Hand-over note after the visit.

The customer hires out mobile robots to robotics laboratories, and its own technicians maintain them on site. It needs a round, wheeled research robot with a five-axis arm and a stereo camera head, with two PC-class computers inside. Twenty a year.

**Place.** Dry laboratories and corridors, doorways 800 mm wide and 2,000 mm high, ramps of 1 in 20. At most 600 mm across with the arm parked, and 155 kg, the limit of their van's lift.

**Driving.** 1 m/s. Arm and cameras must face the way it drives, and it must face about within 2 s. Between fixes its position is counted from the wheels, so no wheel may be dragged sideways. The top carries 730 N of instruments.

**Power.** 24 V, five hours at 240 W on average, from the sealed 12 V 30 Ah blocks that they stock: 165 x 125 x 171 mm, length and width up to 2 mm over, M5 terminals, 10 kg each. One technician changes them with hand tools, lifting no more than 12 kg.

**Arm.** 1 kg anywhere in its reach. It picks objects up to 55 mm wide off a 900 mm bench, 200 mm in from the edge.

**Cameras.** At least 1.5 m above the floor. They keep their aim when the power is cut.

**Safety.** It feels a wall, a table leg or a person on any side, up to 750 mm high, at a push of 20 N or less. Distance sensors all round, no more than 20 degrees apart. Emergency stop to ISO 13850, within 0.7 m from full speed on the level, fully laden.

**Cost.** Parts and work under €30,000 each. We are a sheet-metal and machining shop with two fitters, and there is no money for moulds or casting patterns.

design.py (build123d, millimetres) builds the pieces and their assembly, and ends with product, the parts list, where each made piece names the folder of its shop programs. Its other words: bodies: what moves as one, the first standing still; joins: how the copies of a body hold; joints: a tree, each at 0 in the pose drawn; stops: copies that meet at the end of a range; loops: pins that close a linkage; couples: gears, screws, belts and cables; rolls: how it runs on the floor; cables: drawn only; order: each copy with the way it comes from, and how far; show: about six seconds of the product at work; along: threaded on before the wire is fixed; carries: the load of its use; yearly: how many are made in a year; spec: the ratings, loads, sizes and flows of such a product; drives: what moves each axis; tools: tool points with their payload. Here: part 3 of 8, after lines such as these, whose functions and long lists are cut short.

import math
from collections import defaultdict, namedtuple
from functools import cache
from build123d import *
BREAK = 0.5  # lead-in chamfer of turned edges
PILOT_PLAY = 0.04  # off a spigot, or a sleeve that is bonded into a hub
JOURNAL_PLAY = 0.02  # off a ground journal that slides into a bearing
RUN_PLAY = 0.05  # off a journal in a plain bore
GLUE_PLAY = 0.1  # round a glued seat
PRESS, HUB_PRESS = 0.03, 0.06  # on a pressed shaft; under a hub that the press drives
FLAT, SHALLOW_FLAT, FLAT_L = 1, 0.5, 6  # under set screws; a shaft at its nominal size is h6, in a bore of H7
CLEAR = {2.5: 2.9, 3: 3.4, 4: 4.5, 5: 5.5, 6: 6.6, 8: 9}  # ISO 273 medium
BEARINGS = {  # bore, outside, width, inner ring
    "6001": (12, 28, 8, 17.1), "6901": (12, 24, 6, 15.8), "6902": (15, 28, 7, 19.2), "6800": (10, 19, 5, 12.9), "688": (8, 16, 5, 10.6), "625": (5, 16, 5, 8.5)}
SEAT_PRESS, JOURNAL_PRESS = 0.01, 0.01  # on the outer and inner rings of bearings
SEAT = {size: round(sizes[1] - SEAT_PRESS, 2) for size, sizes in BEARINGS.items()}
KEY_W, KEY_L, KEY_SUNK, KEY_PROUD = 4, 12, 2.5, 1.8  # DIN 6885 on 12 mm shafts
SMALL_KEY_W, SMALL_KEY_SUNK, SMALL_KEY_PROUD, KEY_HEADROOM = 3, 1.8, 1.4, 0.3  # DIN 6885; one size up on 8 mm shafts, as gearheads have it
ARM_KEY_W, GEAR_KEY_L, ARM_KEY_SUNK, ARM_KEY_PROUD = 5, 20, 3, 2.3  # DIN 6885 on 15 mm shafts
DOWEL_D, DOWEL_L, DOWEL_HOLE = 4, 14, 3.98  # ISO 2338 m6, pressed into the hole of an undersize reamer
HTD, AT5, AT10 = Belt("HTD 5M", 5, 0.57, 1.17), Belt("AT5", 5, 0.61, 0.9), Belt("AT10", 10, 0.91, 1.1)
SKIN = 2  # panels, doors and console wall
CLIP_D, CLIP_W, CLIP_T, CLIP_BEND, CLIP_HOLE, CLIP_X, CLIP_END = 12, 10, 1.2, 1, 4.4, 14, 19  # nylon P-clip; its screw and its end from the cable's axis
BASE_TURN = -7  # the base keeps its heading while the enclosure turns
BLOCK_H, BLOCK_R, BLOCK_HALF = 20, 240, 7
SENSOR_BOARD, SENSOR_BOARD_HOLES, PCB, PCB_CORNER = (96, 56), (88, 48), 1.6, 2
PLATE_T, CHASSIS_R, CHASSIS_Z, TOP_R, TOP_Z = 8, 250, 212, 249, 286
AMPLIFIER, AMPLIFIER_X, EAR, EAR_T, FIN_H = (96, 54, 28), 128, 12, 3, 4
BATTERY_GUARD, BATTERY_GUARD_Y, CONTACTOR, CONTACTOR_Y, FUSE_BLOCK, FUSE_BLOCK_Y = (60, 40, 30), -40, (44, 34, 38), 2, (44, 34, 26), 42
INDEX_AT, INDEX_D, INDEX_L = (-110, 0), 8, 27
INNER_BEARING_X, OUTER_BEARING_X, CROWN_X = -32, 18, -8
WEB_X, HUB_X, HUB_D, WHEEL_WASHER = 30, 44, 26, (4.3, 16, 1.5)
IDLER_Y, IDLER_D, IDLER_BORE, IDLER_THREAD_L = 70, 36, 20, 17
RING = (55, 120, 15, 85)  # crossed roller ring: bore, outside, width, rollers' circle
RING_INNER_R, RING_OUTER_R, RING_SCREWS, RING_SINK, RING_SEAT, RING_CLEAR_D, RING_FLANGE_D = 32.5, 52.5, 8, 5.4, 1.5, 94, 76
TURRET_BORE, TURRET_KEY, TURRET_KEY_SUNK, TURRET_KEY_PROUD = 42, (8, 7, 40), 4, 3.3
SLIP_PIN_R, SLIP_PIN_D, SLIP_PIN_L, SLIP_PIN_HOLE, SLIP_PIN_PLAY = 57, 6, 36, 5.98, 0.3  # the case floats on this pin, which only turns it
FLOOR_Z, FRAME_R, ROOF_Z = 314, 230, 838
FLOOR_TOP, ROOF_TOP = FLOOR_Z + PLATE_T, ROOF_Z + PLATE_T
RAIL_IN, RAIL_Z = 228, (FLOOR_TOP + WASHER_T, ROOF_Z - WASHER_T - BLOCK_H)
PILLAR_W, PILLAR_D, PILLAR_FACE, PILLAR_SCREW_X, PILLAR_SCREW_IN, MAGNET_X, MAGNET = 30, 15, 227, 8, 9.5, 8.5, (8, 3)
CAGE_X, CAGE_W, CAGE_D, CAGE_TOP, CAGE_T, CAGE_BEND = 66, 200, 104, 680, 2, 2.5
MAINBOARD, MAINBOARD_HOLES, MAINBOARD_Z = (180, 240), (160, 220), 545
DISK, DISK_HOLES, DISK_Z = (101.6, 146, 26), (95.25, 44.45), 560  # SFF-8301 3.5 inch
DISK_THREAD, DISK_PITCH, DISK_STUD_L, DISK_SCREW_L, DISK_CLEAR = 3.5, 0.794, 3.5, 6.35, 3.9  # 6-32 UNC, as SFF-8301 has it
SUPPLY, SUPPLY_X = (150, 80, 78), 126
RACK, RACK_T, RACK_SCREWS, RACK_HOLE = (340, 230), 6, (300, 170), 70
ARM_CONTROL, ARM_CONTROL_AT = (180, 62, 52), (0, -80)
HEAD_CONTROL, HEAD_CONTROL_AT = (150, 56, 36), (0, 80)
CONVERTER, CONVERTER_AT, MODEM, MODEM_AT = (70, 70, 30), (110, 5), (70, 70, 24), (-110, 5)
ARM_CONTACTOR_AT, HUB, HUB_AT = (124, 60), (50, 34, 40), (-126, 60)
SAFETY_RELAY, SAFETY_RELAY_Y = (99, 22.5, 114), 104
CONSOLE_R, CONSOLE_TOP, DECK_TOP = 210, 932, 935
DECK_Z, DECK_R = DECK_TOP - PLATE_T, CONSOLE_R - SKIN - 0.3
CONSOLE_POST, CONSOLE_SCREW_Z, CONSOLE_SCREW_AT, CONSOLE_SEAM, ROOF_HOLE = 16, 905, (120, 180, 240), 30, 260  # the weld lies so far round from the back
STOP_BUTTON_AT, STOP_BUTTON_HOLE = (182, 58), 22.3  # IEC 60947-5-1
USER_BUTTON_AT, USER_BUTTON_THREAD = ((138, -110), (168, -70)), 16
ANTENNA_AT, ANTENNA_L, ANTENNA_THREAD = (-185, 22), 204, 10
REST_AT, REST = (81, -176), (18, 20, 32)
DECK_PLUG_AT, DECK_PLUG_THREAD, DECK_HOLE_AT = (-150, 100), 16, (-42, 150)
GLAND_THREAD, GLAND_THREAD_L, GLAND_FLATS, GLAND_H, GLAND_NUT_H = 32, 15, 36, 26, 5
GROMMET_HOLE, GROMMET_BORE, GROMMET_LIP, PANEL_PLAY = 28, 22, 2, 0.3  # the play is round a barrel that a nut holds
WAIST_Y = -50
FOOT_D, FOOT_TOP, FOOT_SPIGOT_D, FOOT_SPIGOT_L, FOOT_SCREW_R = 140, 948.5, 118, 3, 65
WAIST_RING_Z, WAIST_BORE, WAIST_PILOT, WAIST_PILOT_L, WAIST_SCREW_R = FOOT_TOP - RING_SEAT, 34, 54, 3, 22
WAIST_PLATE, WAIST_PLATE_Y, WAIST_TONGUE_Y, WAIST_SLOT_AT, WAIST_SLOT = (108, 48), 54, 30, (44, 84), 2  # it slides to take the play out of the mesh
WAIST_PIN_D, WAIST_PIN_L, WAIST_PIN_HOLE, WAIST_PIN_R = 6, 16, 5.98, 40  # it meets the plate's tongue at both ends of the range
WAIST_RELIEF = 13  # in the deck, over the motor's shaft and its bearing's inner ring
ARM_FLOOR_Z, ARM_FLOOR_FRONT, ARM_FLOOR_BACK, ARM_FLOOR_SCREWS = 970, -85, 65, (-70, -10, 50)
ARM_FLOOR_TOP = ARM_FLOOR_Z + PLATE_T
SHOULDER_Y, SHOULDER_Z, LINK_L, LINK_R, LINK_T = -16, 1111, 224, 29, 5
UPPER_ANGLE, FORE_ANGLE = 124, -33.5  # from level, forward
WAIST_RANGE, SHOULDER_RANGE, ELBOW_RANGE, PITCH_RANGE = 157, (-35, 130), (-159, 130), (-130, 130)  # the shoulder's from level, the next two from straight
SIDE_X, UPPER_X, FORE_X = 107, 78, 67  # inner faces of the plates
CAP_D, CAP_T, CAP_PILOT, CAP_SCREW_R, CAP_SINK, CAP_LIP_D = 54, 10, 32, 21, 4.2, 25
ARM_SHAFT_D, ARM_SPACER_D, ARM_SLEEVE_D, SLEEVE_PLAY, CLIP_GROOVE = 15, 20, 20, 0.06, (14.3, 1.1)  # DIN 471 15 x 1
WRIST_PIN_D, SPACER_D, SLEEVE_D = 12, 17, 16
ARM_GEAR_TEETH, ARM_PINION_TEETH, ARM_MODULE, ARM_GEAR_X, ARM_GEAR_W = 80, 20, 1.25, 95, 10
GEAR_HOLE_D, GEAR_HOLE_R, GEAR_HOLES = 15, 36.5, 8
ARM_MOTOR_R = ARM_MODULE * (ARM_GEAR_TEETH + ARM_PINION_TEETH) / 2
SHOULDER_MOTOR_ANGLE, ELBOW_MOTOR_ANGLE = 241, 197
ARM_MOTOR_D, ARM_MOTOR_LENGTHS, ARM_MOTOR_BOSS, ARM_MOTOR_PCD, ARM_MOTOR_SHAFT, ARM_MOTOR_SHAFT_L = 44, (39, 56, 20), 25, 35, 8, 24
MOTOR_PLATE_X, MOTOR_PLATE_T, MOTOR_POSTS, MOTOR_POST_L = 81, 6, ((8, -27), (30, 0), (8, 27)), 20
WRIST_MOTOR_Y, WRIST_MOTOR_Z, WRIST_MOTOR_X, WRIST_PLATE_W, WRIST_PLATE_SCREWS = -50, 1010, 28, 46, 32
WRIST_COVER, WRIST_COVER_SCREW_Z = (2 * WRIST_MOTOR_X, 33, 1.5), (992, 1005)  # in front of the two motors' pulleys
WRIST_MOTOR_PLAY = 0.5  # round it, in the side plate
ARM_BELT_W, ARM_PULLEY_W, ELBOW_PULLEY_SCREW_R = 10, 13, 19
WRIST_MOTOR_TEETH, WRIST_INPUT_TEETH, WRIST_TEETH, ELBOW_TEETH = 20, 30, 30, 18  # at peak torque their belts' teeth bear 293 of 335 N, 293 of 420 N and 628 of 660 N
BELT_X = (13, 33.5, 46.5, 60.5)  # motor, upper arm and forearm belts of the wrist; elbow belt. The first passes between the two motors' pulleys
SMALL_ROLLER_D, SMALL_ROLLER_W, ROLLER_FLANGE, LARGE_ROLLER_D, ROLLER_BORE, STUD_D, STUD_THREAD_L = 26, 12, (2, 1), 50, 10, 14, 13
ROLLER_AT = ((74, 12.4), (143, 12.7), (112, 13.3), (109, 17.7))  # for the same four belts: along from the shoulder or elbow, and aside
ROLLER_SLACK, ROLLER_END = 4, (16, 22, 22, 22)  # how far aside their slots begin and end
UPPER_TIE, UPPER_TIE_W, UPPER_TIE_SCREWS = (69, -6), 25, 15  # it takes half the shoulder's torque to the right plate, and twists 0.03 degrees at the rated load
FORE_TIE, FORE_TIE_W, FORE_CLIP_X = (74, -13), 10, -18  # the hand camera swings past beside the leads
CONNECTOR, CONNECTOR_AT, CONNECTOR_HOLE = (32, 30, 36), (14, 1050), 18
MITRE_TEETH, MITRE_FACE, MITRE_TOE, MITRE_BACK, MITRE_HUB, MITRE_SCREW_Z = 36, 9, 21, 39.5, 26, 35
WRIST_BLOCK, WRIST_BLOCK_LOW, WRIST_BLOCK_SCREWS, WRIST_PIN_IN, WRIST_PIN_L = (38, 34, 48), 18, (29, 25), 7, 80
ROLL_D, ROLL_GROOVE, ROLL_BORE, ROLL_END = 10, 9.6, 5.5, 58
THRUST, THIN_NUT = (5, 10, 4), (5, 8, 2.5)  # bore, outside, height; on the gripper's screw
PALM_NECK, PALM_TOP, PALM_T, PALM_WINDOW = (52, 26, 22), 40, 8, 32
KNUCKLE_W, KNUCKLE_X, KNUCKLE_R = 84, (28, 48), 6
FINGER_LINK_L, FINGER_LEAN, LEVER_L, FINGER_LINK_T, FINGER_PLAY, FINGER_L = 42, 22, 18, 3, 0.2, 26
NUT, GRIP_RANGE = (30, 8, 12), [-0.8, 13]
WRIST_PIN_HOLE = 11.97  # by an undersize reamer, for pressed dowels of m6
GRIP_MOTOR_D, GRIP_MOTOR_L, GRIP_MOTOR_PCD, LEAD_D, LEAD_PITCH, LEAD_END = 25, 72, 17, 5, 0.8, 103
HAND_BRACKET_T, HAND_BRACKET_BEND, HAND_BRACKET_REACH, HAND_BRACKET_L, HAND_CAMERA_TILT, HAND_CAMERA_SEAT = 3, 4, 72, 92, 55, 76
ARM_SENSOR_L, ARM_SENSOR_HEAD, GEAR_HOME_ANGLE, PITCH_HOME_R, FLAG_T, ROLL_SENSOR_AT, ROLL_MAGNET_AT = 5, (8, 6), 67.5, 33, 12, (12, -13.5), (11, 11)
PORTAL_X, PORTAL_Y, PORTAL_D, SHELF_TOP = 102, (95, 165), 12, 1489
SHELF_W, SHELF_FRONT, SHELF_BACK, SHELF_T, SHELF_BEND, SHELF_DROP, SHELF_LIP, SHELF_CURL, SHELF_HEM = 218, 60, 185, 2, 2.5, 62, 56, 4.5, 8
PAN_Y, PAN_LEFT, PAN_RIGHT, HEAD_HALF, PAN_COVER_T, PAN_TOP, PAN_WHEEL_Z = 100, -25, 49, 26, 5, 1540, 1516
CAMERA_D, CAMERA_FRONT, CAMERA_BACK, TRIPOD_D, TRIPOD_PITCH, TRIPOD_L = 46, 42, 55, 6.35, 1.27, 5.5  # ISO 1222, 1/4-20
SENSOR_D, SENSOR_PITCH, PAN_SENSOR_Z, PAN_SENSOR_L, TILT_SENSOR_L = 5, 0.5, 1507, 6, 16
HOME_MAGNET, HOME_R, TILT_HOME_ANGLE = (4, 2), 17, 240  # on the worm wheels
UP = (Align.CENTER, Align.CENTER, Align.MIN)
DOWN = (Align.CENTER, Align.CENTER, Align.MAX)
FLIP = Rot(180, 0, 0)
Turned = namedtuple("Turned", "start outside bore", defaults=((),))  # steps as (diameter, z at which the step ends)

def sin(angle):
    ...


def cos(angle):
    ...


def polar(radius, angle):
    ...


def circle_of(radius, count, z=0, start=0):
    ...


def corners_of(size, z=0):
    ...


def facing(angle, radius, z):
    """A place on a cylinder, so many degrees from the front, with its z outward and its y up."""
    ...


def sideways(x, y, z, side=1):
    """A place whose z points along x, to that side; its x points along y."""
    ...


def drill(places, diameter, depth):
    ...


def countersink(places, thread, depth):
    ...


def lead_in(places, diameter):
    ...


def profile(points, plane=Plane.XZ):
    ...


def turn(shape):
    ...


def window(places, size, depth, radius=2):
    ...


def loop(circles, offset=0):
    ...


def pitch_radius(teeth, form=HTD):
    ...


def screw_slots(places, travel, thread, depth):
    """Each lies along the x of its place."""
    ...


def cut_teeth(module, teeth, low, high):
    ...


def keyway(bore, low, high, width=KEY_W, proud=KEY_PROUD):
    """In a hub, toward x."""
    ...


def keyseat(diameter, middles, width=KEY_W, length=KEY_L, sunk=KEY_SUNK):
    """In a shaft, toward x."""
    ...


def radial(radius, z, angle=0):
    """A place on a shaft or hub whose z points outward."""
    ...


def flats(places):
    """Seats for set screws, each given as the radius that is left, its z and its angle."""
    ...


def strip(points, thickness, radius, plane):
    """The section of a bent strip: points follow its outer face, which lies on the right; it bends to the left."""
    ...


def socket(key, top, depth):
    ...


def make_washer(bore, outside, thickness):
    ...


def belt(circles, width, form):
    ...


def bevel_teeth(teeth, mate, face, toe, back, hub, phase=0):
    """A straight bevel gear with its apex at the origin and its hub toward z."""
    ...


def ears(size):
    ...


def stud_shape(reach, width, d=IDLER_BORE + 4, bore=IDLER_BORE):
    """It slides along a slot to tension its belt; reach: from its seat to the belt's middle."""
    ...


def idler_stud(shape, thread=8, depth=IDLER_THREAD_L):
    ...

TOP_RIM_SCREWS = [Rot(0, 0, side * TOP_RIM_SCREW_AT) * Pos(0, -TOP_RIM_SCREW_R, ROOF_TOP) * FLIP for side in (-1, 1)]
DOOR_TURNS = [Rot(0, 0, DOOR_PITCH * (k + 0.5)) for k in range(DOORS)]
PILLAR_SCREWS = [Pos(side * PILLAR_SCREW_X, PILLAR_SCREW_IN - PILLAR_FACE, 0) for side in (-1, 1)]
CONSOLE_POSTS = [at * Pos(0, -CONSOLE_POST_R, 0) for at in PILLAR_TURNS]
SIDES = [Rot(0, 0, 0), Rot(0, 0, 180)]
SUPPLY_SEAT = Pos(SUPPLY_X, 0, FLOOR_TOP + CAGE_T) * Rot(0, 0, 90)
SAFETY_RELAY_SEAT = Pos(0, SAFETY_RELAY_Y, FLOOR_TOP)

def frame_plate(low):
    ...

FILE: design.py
@cache
def make_floor_plate():
    with BuildPart() as plate:
        frame_plate(FLOOR_Z)
        drill([Pos(0, 0, FLOOR_TOP)], TURRET_BORE, PLATE_T)
        drill(circle_of(RING_INNER_R, RING_SCREWS, FLOOR_TOP, 22.5), CLEAR[5], PLATE_T)
        drill([Pos(0, SLIP_PIN_R, FLOOR_TOP)], SLIP_PIN_HOLE, PLATE_T)
        drill([SAFETY_RELAY_SEAT * at * Pos(0, 0, -EAR_T) for at in ears(SAFETY_RELAY)], 4, PLATE_T)
        drill([side * SUPPLY_SEAT * at * Pos(0, 0, -EAR_T - CAGE_T) for side in SIDES for at in ears(SUPPLY)], 4, PLATE_T)
        drill([Rot(0, 0, BASE_TURN) * Pos(*INDEX_AT, FLOOR_TOP)], 12, PLATE_T)  # the index sensor's mark
        drill([Pos(0, -IDLER_Y, FLOOR_TOP)], 16, PLATE_T)  # a key reaches the drive belt's idlers
        drill([Pos(0, side * 150, FLOOR_TOP) for side in (-1, 1)], 60, PLATE_T)  # air for the computers
    return plate.part


@cache
def make_roof_plate():
    with BuildPart() as plate:
        frame_plate(ROOF_Z)
        drill([Pos(0, 0, ROOF_TOP)], ROOF_HOLE, PLATE_T)
        drill([at * Pos(0, 0, ROOF_TOP) for at in CONSOLE_POSTS], CLEAR[5], PLATE_T)
        drill([at * p * FLIP for at in DOOR_TURNS for p in TOP_RIM_SCREWS], CLEAR[3], PLATE_T)
    return plate.part


def pillar_magnets():
    return [Pos(MAGNET_X, 0, 0) * facing(0, PILLAR_FACE, z + BLOCK_H / 2) for z in RAIL_Z]


@cache
def make_pillar():
    with BuildPart() as pillar:
        with Locations((0, -PILLAR_FACE, FLOOR_TOP)):
            Box(PILLAR_W, PILLAR_D, ROOF_Z - FLOOR_TOP, align=(Align.CENTER, Align.MIN, Align.MIN))
        drill([at * end for at in PILLAR_SCREWS for end in (Pos(0, 0, ROOF_Z), Pos(0, 0, FLOOR_TOP) * FLIP)], 5, 14)
        drill(pillar_magnets(), MAGNET[0] + GLUE_PLAY, MAGNET[1])
    return pillar.part


CAGE_OUTLINE = [(CAGE_X + CAGE_D, CAGE_TOP), (CAGE_X, CAGE_TOP), (CAGE_X, FLOOR_TOP), (CAGE_X + CAGE_D, FLOOR_TOP)]
MAINBOARD_SEAT, DISK_SEAT = sideways(CAGE_X + CAGE_T, 0, MAINBOARD_Z), sideways(CAGE_X, 0, DISK_Z, -1)


@cache
def make_computer_cage():
    with BuildPart() as cage:
        extrude(strip(CAGE_OUTLINE, CAGE_T, CAGE_BEND, Plane.XZ), CAGE_W / 2, both=True)
        drill([MAINBOARD_SEAT * at for at in corners_of(MAINBOARD_HOLES)], CLEAR[3], CAGE_T)
        drill([DISK_SEAT * at for at in corners_of(DISK_HOLES)], DISK_CLEAR, CAGE_T)
        drill([SUPPLY_SEAT * at * Pos(0, 0, -EAR_T) for at in ears(SUPPLY)], CLEAR[4], CAGE_T)
        drill(corners_of(RACK_SCREWS, CAGE_TOP)[2:], CLEAR[4], CAGE_T)
        window([sideways(CAGE_X + CAGE_T, side * 75, MAINBOARD_Z) for side in (-1, 1)], (24, 160), CAGE_T, 8)  # air and cables
    return cage.part


@cache
def make_mainboard():
    with BuildPart() as board:
        Box(*MAINBOARD, PCB, align=UP)
        with Locations((-35, 65, 0), (35, 65, 0)):  # two processors under their coolers
            Box(54, 54, 14, align=UP)
            with GridLocations(7.4, 0, 8, 1):
                Box(2, 54, 34, align=UP)
        with Locations((0, 12, 0)), GridLocations(0, 9, 1, 4):  # memory
            Box(110, 3, 26, align=UP)
        with Locations((0, -62, 0)), GridLocations(0, 20.3, 1, 3):  # frame grabbers and serial card
            Box(150, PCB, 88, align=UP)
            Box(85, 8, 15, align=UP)
        drill(corners_of(MAINBOARD_HOLES, PCB), CLEAR[3], PCB)
    return board.part


@cache
def make_disk():
    with BuildPart() as disk:
        Box(*DISK, align=UP)
        with Locations((0, -18, DISK[2])):
            Cylinder(46, 1, align=UP)
        drill([at * FLIP for at in corners_of(DISK_HOLES)], DISK_THREAD, DISK_STUD_L + 1)
    return disk.part


@cache
def make_disk_screw():
    with BuildPart() as screw:
        turn(Turned(-DISK_SCREW_L, [(DISK_THREAD, 0), (6.6, 1.9)]))
        socket(2, 1.9, 1.2)
    return screw.part


RACK_UNITS = {
    "Arm controller": (ARM_CONTROL, ARM_CONTROL_AT), "Head controller": (HEAD_CONTROL, HEAD_CONTROL_AT), "Contactor": (CONTACTOR, ARM_CONTACTOR_AT),
    "Converter": (CONVERTER, CONVERTER_AT), "Bus hub": (HUB, HUB_AT), "Radio modem": (MODEM, MODEM_AT)}
RACK_TOP = CAGE_TOP + RACK_T


@cache
def make_rack():
    with BuildPart() as rack:
        with BuildSketch(Plane.XY.offset(CAGE_TOP)):
            RectangleRounded(*RACK, 30)
            Circle(RACK_HOLE / 2, mode=Mode.SUBTRACT)
        extrude(amount=RACK_T)
        drill(corners_of(RACK_SCREWS, RACK_TOP), CLEAR[4], RACK_T)
        drill([Pos(*xy, RACK_TOP - EAR_T) * at for size, xy in RACK_UNITS.values() for at in ears(size)], 4, RACK_T)
    return rack.part


# ================================================================ console
WAIST = Pos(0, WAIST_Y, 0)
PORTAL_FEET = [Pos(side * PORTAL_X, y, 0) for side in (-1, 1) for y in PORTAL_Y]


def mirrored(xy, z=DECK_TOP):
    return [Pos(side * xy[0], xy[1], z) for side in (-1, 1)]

@cache
def make_console_post():
    with BuildPart() as post:
        with Locations((0, 0, ROOF_TOP)):
            Box(CONSOLE_POST, CONSOLE_POST, DECK_Z - ROOF_TOP, align=UP)
        drill([Pos(0, 0, DECK_Z), Pos(0, 0, ROOF_TOP) * FLIP], 5, 14)
        drill([facing(0, CONSOLE_POST / 2, CONSOLE_SCREW_Z)], 4, 10)
    return post.part


@cache
def make_console_wall():
    with BuildPart() as wall:
        with BuildSketch(Plane.XY.offset(ROOF_TOP)):
            Circle(CONSOLE_R)
            Circle(CONSOLE_R - SKIN, mode=Mode.SUBTRACT)
        extrude(amount=CONSOLE_TOP - ROOF_TOP)
        drill([facing(a - CONSOLE_SEAM, CONSOLE_R + 1, CONSOLE_SCREW_Z) for a in CONSOLE_SCREW_AT], CLEAR[4], 8)
    return wall.part


@cache
def make_deck():
    top = Pos(0, 0, DECK_TOP)
    with BuildPart() as deck:
        with Locations(top):
            Cylinder(DECK_R, PLATE_T, align=DOWN)
        countersink([at * top for at in CONSOLE_POSTS], 5, PLATE_T)
        drill([WAIST * top], FOOT_SPIGOT_D + 0.5, PLATE_T)
        with BuildSketch(Plane(WAIST * top)):
            SlotCenterPoint((0, ARM_MOTOR_R / 2), (0, ARM_MOTOR_R), WAIST_RELIEF)
        extrude(amount=-PLATE_T, mode=Mode.SUBTRACT)
        drill([WAIST * at for at in mirrored(WAIST_SLOT_AT)], 6, PLATE_T)
        drill([WAIST * at for at in circle_of(FOOT_SCREW_R, 4, DECK_TOP, 45)], 5, PLATE_T)
        drill([at * top for at in PORTAL_FEET], CLEAR[6], PLATE_T)
        drill(mirrored(STOP_BUTTON_AT), STOP_BUTTON_HOLE, PLATE_T)
        drill([at for xy in USER_BUTTON_AT for at in mirrored(xy)] + [Pos(*DECK_PLUG_AT) * top], USER_BUTTON_THREAD, PLATE_T)
        drill([Pos(*ANTENNA_AT) * top], ANTENNA_THREAD, PLATE_T)
        drill(mirrored(REST_AT), CLEAR[5], PLATE_T)
        drill(mirrored(DECK_HOLE_AT), GLAND_THREAD + PANEL_PLAY, PLATE_T)
    return deck.part


@cache
def make_grommet(panel):
    """It hangs from the top face of its panel."""
    bore, groove = GROMMET_BORE / 2, GROMMET_HOLE / 2
    with BuildPart() as grommet:
        revolve(profile([(bore, GROMMET_LIP), (bore, -panel - GROMMET_LIP), (groove, -panel - GROMMET_LIP), (groove + 1, -panel), (groove, -panel), (groove, 0), (groove + 3, 0), (groove + 2, GROMMET_LIP)]), Axis.Z)
    return grommet.part


@cache
def make_rest_block():
    with BuildPart() as block:
        Box(*REST, align=UP)
        drill([FLIP], 5, 18)
    return block.part


@cache
def make_stop_body():
    with BuildPart() as body:
        turn(Turned(-44, [(21, -PLATE_T - 8), (22, 0), (29, 6), (16, 11)]))
    return body.part


@cache
def make_stop_head():
    with BuildPart() as head:
        with Locations((0, 0, 11)):
            Cylinder(15, 13, align=UP)
        fillet(head.edges().group_by(Axis.Z)[-1], 6)
    return head.part


@cache
def make_gland():
    with BuildPart() as gland:
        with BuildSketch():
            RegularPolygon(GLAND_FLATS / 2, 6, major_radius=False)
        extrude(amount=GLAND_H - 6)
        turn(Turned(-GLAND_THREAD_L, [(GLAND_THREAD, 1), (GLAND_FLATS - 4, GLAND_H)]))
        drill([Pos(0, 0, GLAND_H)], GROMMET_BORE, GLAND_H + GLAND_THREAD_L)
    return gland.part


@cache
def make_antenna():
    with BuildPart() as antenna:
        revolve(profile([(0, -12), (ANTENNA_THREAD / 2, -12), (ANTENNA_THREAD / 2, 0), (11, 0), (11, 8), (7.5, 10), (7.5, 48), (6.5, 52), (4, ANTENNA_L - 8), (4.5, ANTENNA_L - 7), (4, ANTENNA_L), (0, ANTENNA_L)]), Axis.Z)
    return antenna.part


@cache
def make_deck_plug():
    with BuildPart() as plug:
        revolve(profile([(0, -12), (DECK_PLUG_THREAD / 2, -12), (DECK_PLUG_THREAD / 2, 0), (15, 0), (15, 14), (12, 16), (11, 34), (6, 44), (0, 44)]), Axis.Z)
    return plug.part


# ================================================================ waist
PINION_Z, PINION_HUB_L = ARM_GEAR_X - MOTOR_PLATE_X, 7  # its teeth begin so far from the gearhead's face
WAIST_PLATE_Z = DECK_Z - LINK_T
WAIST_MOTOR_Z = WAIST_PLATE_Z - MOTOR_POST_L - MOTOR_PLATE_T
WAIST_MOTOR_SEAT = Rot(0, 0, 90) * Pos(ARM_MOTOR_R, 0, WAIST_MOTOR_Z)
WAIST_GEAR_Z = WAIST_MOTOR_Z + PINION_Z
WAIST_GEAR_TOP, ARM_GEAR_D = WAIST_GEAR_Z + ARM_GEAR_W, ARM_MODULE * (ARM_GEAR_TEETH + 2)
ARM_FOOT = Turned(DECK_TOP - FOOT_SPIGOT_L, [(FOOT_SPIGOT_D, DECK_TOP), (FOOT_D, FOOT_TOP)], [(RING_CLEAR_D + 2, WAIST_RING_Z), (RING[1], FOOT_TOP)])


def motor_screws(z):
    return circle_of(ARM_MOTOR_PCD / 2, 4, z, 45)


def magnet_seat(at):
    drill([at], HOME_MAGNET[0] + GLUE_PLAY, HOME_MAGNET[1])


@cache
def make_arm_foot():
    with BuildPart() as foot:
        turn(ARM_FOOT)
        drill(circle_of(RING_OUTER_R, RING_SCREWS, WAIST_RING_Z, 22.5), 5, 10)
        drill(circle_of(FOOT_SCREW_R, 4, FOOT_TOP, 45), CLEAR[5], FOOT_TOP - DECK_TOP)
    return foot.part


WAIST_SHAFT = Turned(WAIST_GEAR_TOP - WAIST_PILOT_L, [(WAIST_PILOT - PILOT_PLAY, WAIST_RING_Z - 3), (RING[0] - JOURNAL_PLAY, WAIST_RING_Z + RING[2]), (RING_FLANGE_D, ARM_FLOOR_Z)], [(WAIST_BORE, ARM_FLOOR_Z)])
WAIST_GEAR = Turned(WAIST_GEAR_Z, [(ARM_GEAR_D, WAIST_GEAR_TOP)], [(WAIST_BORE, WAIST_SHAFT.start), (WAIST_PILOT, WAIST_GEAR_TOP)])


@cache
def make_waist_shaft():
    with BuildPart() as shaft:
        turn(WAIST_SHAFT)
        drill(circle_of(RING_INNER_R, RING_SCREWS, ARM_FLOOR_Z, 22.5), CLEAR[5], ARM_FLOOR_Z - WAIST_RING_Z - RING[2])
        drill([at * FLIP for at in circle_of(WAIST_SCREW_R, 4, WAIST_SHAFT.start, 45)], 4, 12)
        drill([Pos(WAIST_SCREW_R, 0, WAIST_SHAFT.start) * FLIP], DOWEL_HOLE, DOWEL_L / 2 + 2)
    return shaft.part


@cache
def make_waist_gear():
    with BuildPart() as gear:
        turn(WAIST_GEAR)
        drill(circle_of(GEAR_HOLE_R + 1, GEAR_HOLES, WAIST_GEAR_TOP, 180 / GEAR_HOLES), GEAR_HOLE_D, ARM_GEAR_W)
        drill(circle_of(WAIST_SCREW_R, 4, WAIST_GEAR_TOP, 45), CLEAR[4], ARM_GEAR_W)
        drill([Pos(WAIST_SCREW_R, 0, WAIST_GEAR_TOP)], DOWEL_D + JOURNAL_PLAY, ARM_GEAR_W)
        drill([Pos(0, -WAIST_PIN_R, WAIST_GEAR_TOP)], WAIST_PIN_HOLE, ARM_GEAR_W)
        magnet_seat(Pos(0, WAIST_PIN_R, WAIST_GEAR_TOP))
        cut_teeth(ARM_MODULE, ARM_GEAR_TEETH, WAIST_GEAR_Z, WAIST_GEAR_TOP)
    return gear.part


WAIST_POSTS = [WAIST_MOTOR_SEAT * Pos(*xy, DECK_Z - WAIST_MOTOR_Z) for xy in MOTOR_POSTS]


@cache
def make_waist_plate():
    wide, back, gap = WAIST_PLATE[0] / 2, WAIST_PLATE_Y + WAIST_PLATE[1], 180 - WAIST_RANGE
    flank = [((y * sin(gap) - WAIST_PIN_D / 2) / cos(gap), y) for y in (WAIST_TONGUE_Y, WAIST_PLATE_Y)]
    half = [*flank, (wide, WAIST_PLATE_Y), (wide, back)]
    with BuildPart() as plate:
        with BuildSketch(Plane.XY.offset(WAIST_PLATE_Z)) as outline:
            Polygon(*half, *[(-x, y) for x, y in half[::-1]], align=None)
            fillet(outline.vertices(), 2)
        extrude(amount=LINK_T)
        drill([Pos(0, ARM_MOTOR_R, DECK_Z)], SEAT["688"], LINK_T)
        drill([Pos(0, WAIST_PIN_R, DECK_Z)], SENSOR_D, LINK_T)
        countersink(WAIST_POSTS, 4, LINK_T)
        screw_slots([at * Rot(0, 0, 90) for at in mirrored(WAIST_SLOT_AT, DECK_Z)], WAIST_SLOT, 6, LINK_T)
    return plate.part


ARM_PINION = Turned(-PINION_HUB_L, [(18, 0), (ARM_MODULE * (ARM_PINION_TEETH + 2), ARM_GEAR_W)], [(ARM_MOTOR_SHAFT, ARM_GEAR_W)])


@cache
def make_arm_pinion():
    hub = ARM_PINION.outside[0][0] / 2
    with BuildPart() as gear:
        turn(ARM_PINION)
        keyway(ARM_MOTOR_SHAFT, -PINION_HUB_L, ARM_GEAR_W, SMALL_KEY_W, SMALL_KEY_PROUD)
        drill([radial(hub, -PINION_HUB_L / 2, 90)], 4, hub)
        cut_teeth(ARM_MODULE, ARM_PINION_TEETH, 0, ARM_GEAR_W)
    return gear.part


# ================================================================ arm body
WRIST_PLATE_X = WRIST_MOTOR_X - MOTOR_PLATE_T
WRIST_PLATE_FEET = [Pos(side * (WRIST_PLATE_X + MOTOR_PLATE_T / 2), WRIST_MOTOR_Y + k * WRIST_PLATE_SCREWS / 2, ARM_FLOOR_Z) * FLIP for side in (-1, 1) for k in (-1, 1)]
WRIST_MOTOR = (WRIST_MOTOR_Y - SHOULDER_Y, WRIST_MOTOR_Z - SHOULDER_Z)  # from the shoulder
CAP_SCREWS = circle_of(CAP_SCREW_R, 3, 0, 180)
GEAR_SENSOR = Pos(*polar(GEAR_HOLE_R, 180 - UPPER_ANGLE - GEAR_HOME_ANGLE))
Run = namedtuple("Run", "form circles roller slot travel x")


def belt_run(k, form, teeth, far, roller):
    """The k-th belt of the arm, from the origin to the far pulley: the circles that it passes, its roller, and that roller's slot."""
    (along, aside), way = ROLLER_AT[k], Rot(0, 0, math.degrees(math.atan2(far[1], far[0])))
    at, slot = way * Pos(along, -aside), way * Pos(along, -(ROLLER_SLACK + ROLLER_END[k]) / 2) * Rot(0, 0, 90)
    circles = [(0, 0, pitch_radius(teeth[0], form)), (at.position.X, at.position.Y, roller / 2 + form.land), (*far, pitch_radius(teeth[1], form))]
    return Run(form, circles, at, slot, ROLLER_END[k] - ROLLER_SLACK, BELT_X[k])


MOTOR_RUN = belt_run(0, AT5, (WRIST_INPUT_TEETH, WRIST_MOTOR_TEETH), WRIST_MOTOR, SMALL_ROLLER_D)
UPPER_RUN, FORE_RUN = (belt_run(k, AT5, (WRIST_TEETH, WRIST_TEETH), (LINK_L, 0), LARGE_ROLLER_D) for k in (1, 2))
ELBOW_RUN = belt_run(3, AT10, (ELBOW_TEETH, ELBOW_TEETH), (LINK_L, 0), LARGE_ROLLER_D)
ROLLERS = {  # its belt, and the inner face and thickness of the plate that holds its stud
    "Motor belt stud": (MOTOR_RUN, WRIST_PLATE_X, MOTOR_PLATE_T), "Upper arm belt stud": (UPPER_RUN, UPPER_X, LINK_T),
    "Forearm belt stud": (FORE_RUN, FORE_X, LINK_T), "Elbow belt stud": (ELBOW_RUN, UPPER_X, LINK_T)}


def roller_slot(run, top, at=Pos()):
    screw_slots([at * run.slot * Pos(0, 0, top)], run.travel, 6, top)


def roller_stud_shape(name):
    run, face, _ = ROLLERS[name]
    return stud_shape(face - run.x, SMALL_ROLLER_W if run is MOTOR_RUN else ARM_BELT_W, STUD_D, ROLLER_BORE)


@cache
def make_motor_belt_stud():
    return idler_stud(roller_stud_shape("Motor belt stud"), 6, STUD_THREAD_L)


@cache
def make_upper_arm_belt_stud():
    return idler_stud(roller_stud_shape("Upper arm belt stud"), 6, STUD_THREAD_L)


@cache
def make_forearm_belt_stud():
    return idler_stud(roller_stud_shape("Forearm belt stud"), 6, STUD_THREAD_L)


@cache
def make_elbow_belt_stud():
    return idler_stud(roller_stud_shape("Elbow belt stud"), 6, STUD_THREAD_L)


@cache
def make_flanged_roller():  # guides a motor belt, whose pulleys both have no flanges
    half, (high, thick) = SMALL_ROLLER_W / 2 + 0.7, ROLLER_FLANGE
    with BuildPart() as roller:
        turn(Turned(-half, [(SMALL_ROLLER_D + 2 * high, thick - half), (SMALL_ROLLER_D, half - thick), (SMALL_ROLLER_D + 2 * high, half)], [(ROLLER_BORE + 5.1, half)]))
    return roller.part


@cache
def make_arm_belt(k):
    run = (MOTOR_RUN, UPPER_RUN, FORE_RUN, ELBOW_RUN)[k]
    return belt(run.circles, ARM_BELT_W, run.form)


def motor_seat(angle):
    """On a side plate, whose origin is the shoulder; x points away from it."""
    return Rot(0, 0, 180 - angle) * Pos(ARM_MOTOR_R, 0, 0)


@cache
def make_arm_floor():
    with BuildPart() as floor:
        with Locations((0, ARM_FLOOR_FRONT, ARM_FLOOR_Z)):
            Box(2 * SIDE_X, ARM_FLOOR_BACK - ARM_FLOOR_FRONT, PLATE_T, align=(Align.CENTER, Align.MIN, Align.MIN))
        drill([Pos(0, 0, ARM_FLOOR_TOP)], WAIST_BORE, PLATE_T)
        drill(circle_of(RING_INNER_R, RING_SCREWS, ARM_FLOOR_TOP, 22.5), CLEAR[5], PLATE_T)
        countersink(WRIST_PLATE_FEET, 3, PLATE_T)
        drill([sideways(side * SIDE_X, y, ARM_FLOOR_Z + PLATE_T / 2, side) for side in (-1, 1) for y in ARM_FLOOR_SCREWS], 4, 12)
    return floor.part


def cap_seat(at):
    drill([at * Pos(0, 0, LINK_T)], CAP_PILOT, LINK_T)
    drill([at * p * Pos(0, 0, LINK_T) for p in CAP_SCREWS], 4, LINK_T)


def side_plate(angle):
    low, top = ARM_FLOOR_Z - SHOULDER_Z, Pos(0, 0, LINK_T)
    back = [(motor_seat(ELBOW_MOTOR_ANGLE) * Pos(*xy)).position for xy in MOTOR_POSTS[1:]]
    extrude(loop([(ARM_FLOOR_FRONT - SHOULDER_Y + 3, low + 3, 3), (ARM_FLOOR_BACK - SHOULDER_Y - 3, low + 3, 3), *[(p.X, p.Y, 10) for p in back], (0, 0, LINK_R + 1), (*WRIST_MOTOR, 36)]), LINK_T)
    cap_seat(Pos())
    drill([Pos(*WRIST_MOTOR) * top], ARM_MOTOR_D + 2 * WRIST_MOTOR_PLAY, LINK_T)
    drill([Pos(y - SHOULDER_Y, low + PLATE_T / 2) * top for y in ARM_FLOOR_SCREWS], CLEAR[4], LINK_T)
    drill([motor_seat(angle) * Pos(*xy) * top for xy in MOTOR_POSTS], CLEAR[4], LINK_T)
    drill([motor_seat(angle) * top], SEAT["688"], LINK_T)
    drill([GEAR_SENSOR * top], SENSOR_D, LINK_T)
    roller_slot(MOTOR_RUN, LINK_T)  # a key reaches the roller's screw through it


@cache
def make_left_side_plate():
    with BuildPart() as plate:
        side_plate(SHOULDER_MOTOR_ANGLE)
    return plate.part


CONNECTOR_SEAT = Pos(CONNECTOR_AT[0] - SHOULDER_Y, CONNECTOR_AT[1] - SHOULDER_Z, LINK_T)
CONNECTOR_SCREWS = [Pos(0, side * (CONNECTOR[2] / 2 - 5), 0) for side in (-1, 1)]


@cache
def make_right_side_plate():
    with BuildPart() as plate:
        side_plate(ELBOW_MOTOR_ANGLE)
        drill([CONNECTOR_SEAT * at for at in CONNECTOR_SCREWS], 3, LINK_T)
        drill([CONNECTOR_SEAT], CONNECTOR_HOLE, LINK_T)
    return plate.part


@cache
def make_connector():
    deep, wide, high = CONNECTOR
    with BuildPart() as box:
        Box(wide, high, deep, align=UP)
        fillet(box.edges().group_by(Axis.Z)[-1], 4)
        drill([at * Pos(0, 0, deep) for at in CONNECTOR_SCREWS], CLEAR[3], deep)
        drill([at * Pos(0, 0, deep) for at in CONNECTOR_SCREWS], 6, deep - 25)
    return box.part


@cache
def make_motor_plate():
    top = Pos(0, 0, MOTOR_PLATE_T)
    with BuildPart() as plate:
        extrude(loop([*[(*xy, 6) for xy in MOTOR_POSTS], (0, 0, ARM_MOTOR_D / 2 + 1)]), MOTOR_PLATE_T)
        drill([top], ARM_MOTOR_BOSS, MOTOR_PLATE_T)
        drill(motor_screws(MOTOR_PLATE_T), CLEAR[3], MOTOR_PLATE_T)
        drill([Pos(*xy) * top for xy in MOTOR_POSTS], 4, MOTOR_PLATE_T)
    return plate.part


@cache
def make_wrist_motor_plate():
    low, shoulder = ARM_FLOOR_TOP - WRIST_MOTOR_Z, Pos(*[-v for v in WRIST_MOTOR])
    ends = [(shoulder * MOTOR_RUN.slot * Pos(side * MOTOR_RUN.travel / 2, 0)).position for side in (1, -1)]
    with BuildPart() as plate:
        extrude(loop([(0, 0, WRIST_PLATE_W / 2), *[(p.X, p.Y, r) for p, r in zip(ends, (6.5, 7.5))]]), MOTOR_PLATE_T)
        Box(WRIST_PLATE_W, -low, MOTOR_PLATE_T, align=(Align.CENTER, Align.MAX, Align.MIN))
        drill([Pos(0, 0, MOTOR_PLATE_T)], ARM_MOTOR_BOSS, MOTOR_PLATE_T)
        drill(motor_screws(MOTOR_PLATE_T), CLEAR[3], MOTOR_PLATE_T)
        roller_slot(MOTOR_RUN, MOTOR_PLATE_T, shoulder)
        drill([Pos(side * WRIST_PLATE_SCREWS / 2, low, MOTOR_PLATE_T / 2) * Rot(90, 0, 0) for side in (-1, 1)], 3, 10)
        drill([Pos(0, z - WRIST_MOTOR_Z) * radial(WRIST_PLATE_W / 2, MOTOR_PLATE_T / 2, 180) for z in WRIST_COVER_SCREW_Z], 3, 6.5)
    return plate.part


WRIST_COVER_SEAT = facing(0, WRIST_PLATE_W / 2 - WRIST_MOTOR_Y, ARM_FLOOR_TOP + BREAK)
WRIST_COVER_SCREWS = [Pos(side * (WRIST_PLATE_X + MOTOR_PLATE_T / 2), z - ARM_FLOOR_TOP - BREAK, WRIST_COVER[2]) for side in (-1, 1) for z in WRIST_COVER_SCREW_Z]


@cache
def make_wrist_motor_cover():
    with BuildPart() as cover:
        with BuildSketch():
            RectangleRounded(*WRIST_COVER[:2], 2, align=(Align.CENTER, Align.MIN))
        extrude(amount=WRIST_COVER[2])
        drill(WRIST_COVER_SCREWS, CLEAR[3], WRIST_COVER[2])
    return cover.part


# ================================================================ shoulder, elbow and links
BEARING_W = BEARINGS["6001"][2]  # the caps take a 6001 at the wrist, and a 6902 of the same outside at shoulder and elbow
BEARING_IN = BEARING_W - BEARINGS["6902"][2]
BEARING_CAP = Turned(1 - LINK_T, [(CAP_PILOT - PILOT_PLAY, 0), (CAP_D, CAP_T)], [(SEAT["6001"], BEARING_W), (CAP_LIP_D, CAP_T)])


@cache
def make_bearing_cap():
    with BuildPart() as cap:
        turn(BEARING_CAP)
        drill([at * Pos(0, 0, CAP_T) for at in CAP_SCREWS], CLEAR[4], CAP_T)
        drill([at * Pos(0, 0, CAP_T) for at in CAP_SCREWS], 7.5, CAP_SINK)
    return cap.part


GEAR_HUB = ARM_GEAR_X - UPPER_X - LINK_T
GEAR_FACE, GEAR_END, GEAR_SCREW_Z = GEAR_HUB + ARM_GEAR_W, SIDE_X - UPPER_X + BEARING_IN, 16 - LINK_T
SHOULDER_GEAR = Turned(1 - LINK_T, [(CAP_PILOT - PILOT_PLAY, 0), (CAP_D, GEAR_HUB), (ARM_GEAR_D, GEAR_FACE)], [(SEAT["6001"], BEARING_W), (CAP_LIP_D, GEAR_FACE)])
ELBOW_GEAR = Turned(BEARING_W, [(CAP_LIP_D - 2, GEAR_HUB), (ARM_GEAR_D, GEAR_FACE), (26, GEAR_END - 2), (CAP_LIP_D - 2, GEAR_END)], [(ARM_SHAFT_D, GEAR_END)])


def gear_magnet(side):
    return Pos(*polar(GEAR_HOLE_R, -side * GEAR_HOME_ANGLE), GEAR_FACE)


def gear_blank(shape, side):
    turn(shape)
    drill(circle_of(GEAR_HOLE_R, GEAR_HOLES, GEAR_FACE), GEAR_HOLE_D, ARM_GEAR_W)
    magnet_seat(gear_magnet(side))


@cache
def make_shoulder_gear():
    with BuildPart() as gear:
        gear_blank(SHOULDER_GEAR, -1)
        drill([at * Pos(0, 0, GEAR_FACE) for at in CAP_SCREWS], CLEAR[4], GEAR_FACE)
        drill([at * Pos(0, 0, GEAR_FACE) for at in CAP_SCREWS], 7.5, GEAR_FACE - GEAR_SCREW_Z)
        drill([Pos(CAP_SCREW_R, 0, GEAR_FACE)], DOWEL_D + JOURNAL_PLAY, GEAR_FACE)  # the dowel and the pilot carry the shoulder's torque
        cut_teeth(ARM_MODULE, ARM_GEAR_TEETH, GEAR_HUB, GEAR_FACE)
    return gear.part


@cache
def make_elbow_gear():
    with BuildPart() as gear:
        gear_blank(ELBOW_GEAR, 1)
        keyway(ARM_SHAFT_D, BEARING_W, GEAR_END, ARM_KEY_W, ARM_KEY_PROUD)
        cut_teeth(ARM_MODULE, ARM_GEAR_TEETH, GEAR_HUB, GEAR_FACE)
    return gear.part


def cross_shaft(plate):
    """Reaches through the caps on the plates at that x, with a circlip outside each bearing."""
    clip = plate + LINK_T + BEARING_W
    groove, wide = CLIP_GROOVE
    return Turned(-clip - 3, [(ARM_SHAFT_D, -clip - wide), (groove, -clip), (ARM_SHAFT_D, clip), (groove, clip + wide), (ARM_SHAFT_D, clip + 3)])


SHOULDER_SHAFT, ELBOW_SHAFT = cross_shaft(SIDE_X), cross_shaft(UPPER_X)  # six belts at their peak bend the first with 200 MPa
ELBOW_KEYS, PULLEY_KEYSEAT_L, GEAR_KEY = (-BELT_X[3], BELT_X[3]), KEY_L + ARM_KEY_W, UPPER_X + LINK_T + (CAP_T + GEAR_END) / 2


@cache
def make_shoulder_shaft():
    with BuildPart() as shaft:
        turn(SHOULDER_SHAFT)
        keyseat(ARM_SHAFT_D, ELBOW_KEYS, ARM_KEY_W, PULLEY_KEYSEAT_L, ARM_KEY_SUNK)
        keyseat(ARM_SHAFT_D, [GEAR_KEY], ARM_KEY_W, GEAR_KEY_L, ARM_KEY_SUNK)
    return shaft.part


@cache
def make_elbow_shaft():
    with BuildPart() as shaft:
        turn(ELBOW_SHAFT)
        keyseat(ARM_SHAFT_D, ELBOW_KEYS, ARM_KEY_W, PULLEY_KEYSEAT_L, ARM_KEY_SUNK)
    return shaft.part


def tube_shape(outside, bore, length):
    return Turned(0, [(outside, length)], [(bore, length)])


SLEEVE_END, SLEEVE_FLOAT = FORE_X - ARM_PULLEY_W, 0.2
IDLER_SLEEVE = tube_shape(ARM_SLEEVE_D - PILOT_PLAY, ARM_SHAFT_D + SLEEVE_PLAY, SLEEVE_END - 2 * SLEEVE_FLOAT)
WRIST_SLEEVE = tube_shape(SLEEVE_D - PILOT_PLAY, WRIST_PIN_D + RUN_PLAY, SLEEVE_END - WRIST_BLOCK[0] / 2 - SLEEVE_FLOAT)
WRIST_SLEEVE_X, SLEEVE_FLAT_R, IDLER_FLAT_R = WRIST_BLOCK[0] / 2 + SLEEVE_FLOAT / 2, SLEEVE_D / 2 - SHALLOW_FLAT, ARM_SLEEVE_D / 2 - SHALLOW_FLAT
IDLER_FLATS = [(IDLER_FLAT_R, BELT_X[0] + k * (BELT_X[2] - BELT_X[0]) / 7 - SLEEVE_FLOAT, 90) for k in range(8)]  # one long flat under all its pulleys
WRIST_FLATS = [(SLEEVE_FLAT_R, x - WRIST_SLEEVE_X, 90) for x in (MITRE_SCREW_Z, BELT_X[2])]
LARGE_SPACER, SMALL_SPACER, UPPER_BEARING_X = (ARM_SPACER_D, ARM_SHAFT_D + 0.2), (SPACER_D, WRIST_PIN_D + 0.2), UPPER_X + LINK_T + BEARING_IN
SPACERS = {  # from x, to x, outside and bore
    "Shoulder spacer": (FORE_X, UPPER_BEARING_X, LARGE_SPACER), "Gear spacer": (UPPER_X + LINK_T + BEARING_W, SIDE_X + LINK_T + BEARING_IN, LARGE_SPACER),
    "Elbow spacer": (FORE_X + LINK_T, UPPER_BEARING_X, LARGE_SPACER), "Wrist spacer": (SLEEVE_END, FORE_X + LINK_T, SMALL_SPACER),
    "Flag spacer": (SLEEVE_END + FLAG_T, FORE_X + LINK_T, SMALL_SPACER), "Wheel spacer": (OUTER_BEARING_X + BEARING_W, WEB_X, SMALL_SPACER)}


def spacer_shape(name):
    start, end, section = SPACERS[name]
    return tube_shape(*section, end - start)


def plain_turned(shape, seats=()):
    with BuildPart() as part:
        turn(shape)
        if seats:
            flats(seats)
    return part.part


@cache
def make_idler_sleeve():
    return plain_turned(IDLER_SLEEVE, IDLER_FLATS)


@cache
def make_wrist_sleeve():
    return plain_turned(WRIST_SLEEVE, WRIST_FLATS)


@cache
def make_shoulder_spacer():
    return plain_turned(spacer_shape("Shoulder spacer"))


@cache
def make_gear_spacer():
    return plain_turned(spacer_shape("Gear spacer"))


@cache
def make_elbow_spacer():
    return plain_turned(spacer_shape("Elbow spacer"))


@cache
def make_wrist_spacer():
    return plain_turned(spacer_shape("Wrist spacer"))


@cache
def make_flag_spacer():
    return plain_turned(spacer_shape("Flag spacer"))


@cache
def make_wheel_spacer():
    return plain_turned(spacer_shape("Wheel spacer"))


UPPER_TIE_HOLES = [Pos(*UPPER_TIE) * at for at in corners_of((UPPER_TIE_SCREWS,) * 2)]


def link_plate(ties, thread, *runs):
    with BuildSketch() as outline:
        SlotCenterPoint((LINK_L / 2, 0), (0, 0), 2 * LINK_R)
    extrude(outline.sketch, LINK_T)
    cap_seat(Pos(LINK_L, 0))
    drill([at * Pos(0, 0, LINK_T) for at in ties], CLEAR[thread], LINK_T)
    for run in runs:
        roller_slot(run, LINK_T)


@cache
def make_upper_arm_plate():
    with BuildPart() as plate:
        link_plate(UPPER_TIE_HOLES, 5, UPPER_RUN, ELBOW_RUN)
        cap_seat(Pos())
        drill([Pos(CAP_SCREW_R, 0, LINK_T)], DOWEL_HOLE, LINK_T)
    return plate.part


@cache
def make_forearm_plate():
    with BuildPart() as plate:
        link_plate([Pos(*FORE_TIE)], 4, FORE_RUN)
        drill([Pos(0, 0, LINK_T)], ARM_SHAFT_D, LINK_T)
        drill(circle_of(ELBOW_PULLEY_SCREW_R, 3, LINK_T, 180), CLEAR[4], LINK_T)
        drill([Pos(ELBOW_PULLEY_SCREW_R, 0, LINK_T)], DOWEL_HOLE, LINK_T)
        drill([Pos(LINK_L - PITCH_HOME_R, 0, LINK_T)], SENSOR_D, LINK_T)
    return plate.part


@cache
def make_pitch_flag():  # carries the wrist's home magnet
    hub = WRIST_PIN_D / 2 + 5
    with BuildPart() as flag:
        extrude(loop([(0, 0, hub), (PITCH_HOME_R, 0, 5)]), FLAG_T)
        drill([Pos(0, 0, FLAG_T)], WRIST_PIN_D + RUN_PLAY, FLAG_T)
        drill([radial(hub, FLAG_T / 2, 180)], 4, hub)
        magnet_seat(Pos(PITCH_HOME_R, 0, FLAG_T))
    return flag.part


def tie_rod(diameter, low, high, thread):
    with BuildPart() as rod:
        with Locations((0, 0, low)):
            Cylinder(diameter / 2, high - low, align=UP)
        drill([Pos(0, 0, high), Pos(0, 0, low) * FLIP], thread, 2.5 * thread)
    return rod.part


def tie_clip(width, x=0):
    """On the outer side of a square tie, with the cable along the link."""
    return facing(0, width / 2, x) * Rot(0, 0, 90)


def tie_bar(width, half, places, thread, clip_depth, clip_x=0):
    with BuildPart() as bar:
        Box(width, width, 2 * half)
        drill([end * at * Pos(0, 0, half) for end in (Pos(), FLIP) for at in places], thread, 3 * thread)
        drill([tie_clip(width, clip_x) * Pos(CLIP_X, 0)], 4, clip_depth)
    return bar.part


@cache
def make_upper_arm_tie():
    return tie_bar(UPPER_TIE_W, UPPER_X, corners_of((UPPER_TIE_SCREWS,) * 2), 5, 12)


@cache
def make_forearm_tie():
    return tie_bar(FORE_TIE_W, FORE_X, [Pos()], 4, FORE_TIE_W, FORE_CLIP_X)


# ================================================================ wrist and hand
WRIST_BLOCK_TOP = WRIST_BLOCK[2] - WRIST_BLOCK_LOW
SMALL_BEARING = BEARINGS["6800"]
MITRE_SCREW = radial(MITRE_HUB / 2, MITRE_SCREW_Z, 90)
ROLL_SENSOR = Pos(ROLL_SENSOR_AT[0], 0, 0) * facing(180, WRIST_BLOCK[1] / 2, ROLL_SENSOR_AT[1])


@cache
def make_mitre_gear():
    with BuildPart() as gear:
        bevel_teeth(MITRE_TEETH, MITRE_TEETH, MITRE_FACE, MITRE_TOE, MITRE_BACK, MITRE_HUB)
        Cylinder(SLEEVE_D / 2, 100, mode=Mode.SUBTRACT)
        drill([MITRE_SCREW], 4, MITRE_HUB / 2)
    return gear.part


@cache
def make_wrist_block():
    top, low = Pos(0, 0, WRIST_BLOCK_TOP), Pos(0, 0, -WRIST_BLOCK_LOW) * FLIP
    with BuildPart() as block:
        with Locations(top):
            Box(*WRIST_BLOCK, align=DOWN)
        drill([top], 15, WRIST_BLOCK[2])
        drill([top], 24, WRIST_BLOCK_TOP - WRIST_BLOCK_LOW)
        drill([Pos(0, 0, WRIST_BLOCK_LOW), low], SEAT["6800"], SMALL_BEARING[2])
        lead_in([low], SEAT["6800"])
        drill([sideways(WRIST_BLOCK[0] / 2, 0, 0)], WRIST_PIN_HOLE, WRIST_BLOCK[0])
        drill(corners_of(WRIST_BLOCK_SCREWS, WRIST_BLOCK_TOP), 3, 8)
        drill([ROLL_SENSOR], SENSOR_D, ARM_SENSOR_L + 2)
    return block.part

ROLL_SHAFT = Turned(-ROLL_END, [(SLEEVE_D - PILOT_PLAY, -PALM_TOP), (SLEEVE_D + HUB_PRESS, -MITRE_TOE), (12.6, -WRIST_BLOCK_LOW), (ROLL_D + JOURNAL_PRESS, WRIST_BLOCK_LOW), (ROLL_GROOVE, WRIST_BLOCK_LOW + CLIP_GROOVE[1]), (ROLL_D + JOURNAL_PRESS, WRIST_BLOCK_LOW + 3)], [(ROLL_BORE, WRIST_BLOCK_LOW + 3)])
PALM_SCREW_Z = -(PALM_TOP + ROLL_END) / 2
ROLL_FLATS = [(SLEEVE_D / 2 - FLAT, PALM_SCREW_Z, angle) for angle in (90, 270)]


@cache
def make_roll_shaft():
    return plain_turned(ROLL_SHAFT, ROLL_FLATS)


@cache
def make_palm():
    neck, wide, low = PALM_NECK[0] / 2, KNUCKLE_X[1] + KNUCKLE_R, -KNUCKLE_W - KNUCKLE_R
    half = [(neck, -PALM_TOP), (neck, -PALM_TOP - 6), (wide, -KNUCKLE_W + 12), (wide, low), (PALM_WINDOW / 2, low), (PALM_WINDOW / 2, -PALM_TOP - PALM_NECK[2])]
    with BuildPart() as palm:
        with BuildSketch(Plane.XZ) as tongue:
            Polygon(*half[::-1], *[(-x, z) for x, z in half], align=None)
            fillet(tongue.vertices().sort_by(Axis.Y)[:-2], 4.5)
        extrude(amount=PALM_T / 2, both=True)
        with Locations((0, 0, -PALM_TOP)):
            Box(*PALM_NECK, align=DOWN)
        drill([Pos(0, 0, -PALM_TOP)], SLEEVE_D, ROLL_END - PALM_TOP)
        drill([Pos(0, 0, -PALM_TOP)], ROLL_BORE, PALM_NECK[2])
        lead_in([Pos(0, 0, -PALM_TOP)], SLEEVE_D)
        drill([facing(0, PALM_NECK[1] / 2, PALM_SCREW_Z)], 5, PALM_NECK[1])
        drill([Pos(side * x, 0, 0) * facing(0, PALM_T / 2, -KNUCKLE_W) for side in (-1, 1) for x in KNUCKLE_X], DOWEL_D + RUN_PLAY, PALM_T)
    return palm.part


def finger_link(circles, pins):
    with BuildPart() as link:
        extrude(loop(circles), FINGER_LINK_T)
        drill([Pos(*xy, FINGER_LINK_T) for xy in pins], DOWEL_HOLE, FINGER_LINK_T)
    return link.part


LINK_PINS = [(0, 0), (0, -FINGER_LINK_L), (-LEVER_L, 0)]


@cache
def make_inner_link():
    return finger_link([(0, 0, KNUCKLE_R), (*LINK_PINS[2], 4.5), (-9.5, -9, -4), (*LINK_PINS[1], 5.5)], LINK_PINS)


@cache
def make_outer_link():
    middle = -FINGER_LINK_L / 2
    return finger_link([(0, 0, KNUCKLE_R), (-6, middle, -14), (*LINK_PINS[1], 5.5), (2, middle, 17)], LINK_PINS[:2])


PAD_X, PAD = -8.75, (1.5, 20, PALM_T)


@cache
def make_finger():
    span = KNUCKLE_X[1] - KNUCKLE_X[0]
    with BuildPart() as finger:
        with BuildSketch() as outline:
            Polygon((PAD_X, -FINGER_L), (PAD_X + 5, -FINGER_L), (8, -11), (span + KNUCKLE_R, -5), (span + KNUCKLE_R, KNUCKLE_R), (PAD_X, KNUCKLE_R), align=None)
            fillet([v for v in outline.vertices() if v.X > 0], 4)
        extrude(amount=PALM_T / 2, both=True)
        drill([Pos(x, 0, PALM_T / 2) for x in (0, span)], DOWEL_D + RUN_PLAY, PALM_T)
    return finger.part


@cache
def make_finger_pad():
    with BuildPart() as pad:
        Box(*PAD, align=(Align.MAX, Align.MIN, Align.CENTER))
    return pad.part


@cache
def make_gripper_nut():
    with BuildPart() as nut:
        Box(*NUT)
        with BuildSketch(Plane.XZ):
            with Locations((NUT[0] / 2, 0), (-NUT[0] / 2, 0)):
                SlotCenterToCenter(NUT[0] - 2 * (KNUCKLE_X[0] - LEVER_L - 0.5), DOWEL_D + 0.1)
        extrude(amount=NUT[1], both=True, mode=Mode.SUBTRACT)
        drill([Pos(0, 0, NUT[2] / 2)], LEAD_D, NUT[2])
    return nut.part


GRIP_MOTOR_Z = WRIST_BLOCK_TOP + HAND_BRACKET_T
GRIP_MOTOR_SCREWS = circle_of(GRIP_MOTOR_PCD / 2, 2)
HAND_CAMERA = Pos(0, -HAND_BRACKET_REACH, WRIST_BLOCK_TOP) * Rot(HAND_CAMERA_TILT, 0, 0) * Pos(0, HAND_CAMERA_SEAT, 0)  # z leaves the bracket
HAND_CAMERA_AXIS = HAND_CAMERA * Pos(0, 0, 23) * Rot(90, 0, 0)


def hand_bracket_outline():
    tip = polar(HAND_BRACKET_L, HAND_CAMERA_TILT)
    return [(tip[0] - HAND_BRACKET_REACH, tip[1] + WRIST_BLOCK_TOP), (-HAND_BRACKET_REACH, WRIST_BLOCK_TOP), (WRIST_BLOCK[1] / 2, WRIST_BLOCK_TOP)]


@cache
def make_hand_bracket():
    top = Pos(0, 0, GRIP_MOTOR_Z)
    with BuildPart() as bracket:
        extrude(strip(hand_bracket_outline(), HAND_BRACKET_T, HAND_BRACKET_BEND, Plane.YZ), WRIST_BLOCK[0] / 2, both=True)
        drill([top * at for at in corners_of(WRIST_BLOCK_SCREWS) + GRIP_MOTOR_SCREWS], CLEAR[3], HAND_BRACKET_T)
        drill([top], THRUST[1], HAND_BRACKET_T)
        drill([HAND_CAMERA], CLEAR[6], HAND_BRACKET_T)
    return bracket.part


@cache
def make_gripper_motor():
    with BuildPart() as motor:
        turn(Turned(0, [(GRIP_MOTOR_D, GRIP_MOTOR_L)], [(LEAD_D + 0.1, 10), (0, GRIP_MOTOR_L)]))
        drill([at * FLIP for at in GRIP_MOTOR_SCREWS], 3, 6)
    return motor.part


@cache
def make_lead_screw():
    return plain_turned(Turned(-GRIP_MOTOR_Z - LEAD_END, [(LEAD_D, 10)]))


THRUST_SEAT_T = 1.2


@cache
def make_thrust_seat():
    return make_washer(THRUST[0] + 0.2, THRUST[1], THRUST_SEAT_T)


@cache
def make_thrust_race():
    with BuildPart() as race:  # with its balls and cage
        turn(Turned(THRUST_SEAT_T, [(THRUST[1] - 1, THRUST[2] - THRUST_SEAT_T), (THRUST[1] - 0.2, THRUST[2])], [(THRUST[0] + RUN_PLAY, THRUST[2])]))
    return race.part


@cache
def make_hand_camera():
    with BuildPart() as camera:
        Box(38, 30, 48)
        chamfer(camera.edges().filter_by(Axis.Z), 2)
        with Locations((0, -23, 0)):
            Box(22, 8, 30, align=(Align.CENTER, Align.MIN, Align.CENTER))
        drill([facing(0, 23, 0)], TRIPOD_D, 7)
    return camera.part


@cache
def make_hand_lens():
    return plain_turned(Turned(24, [(24, 38), (33, 46), (36, 52), (34, 55), (38, 62), (35, 65), (38, 72)]))


@cache
def make_lens_hood():
    with BuildPart() as hood:
        turn(Turned(72, [(40, 94)], [(0, 86), (32, 94)]))
        with Locations(*[radial(18, 82, a) for a in (0, 180)]):  # locking knobs
            Cylinder(9, 11, align=UP)
    return hood.part


@cache
def make_tripod_screw():
    with BuildPart() as screw:
        turn(Turned(-9, [(TRIPOD_D, 0), (11, 3)]))
        socket(4, 3, 2)
    return screw.part


# ================================================================ portal
PAN = Pos(0, PAN_Y, 0)
SHELF_OUTLINE = [(SHELF_BACK, SHELF_TOP - SHELF_LIP), (SHELF_BACK, SHELF_TOP), (SHELF_FRONT, SHELF_TOP), (SHELF_FRONT, SHELF_TOP - SHELF_DROP + SHELF_CURL + SHELF_T)]
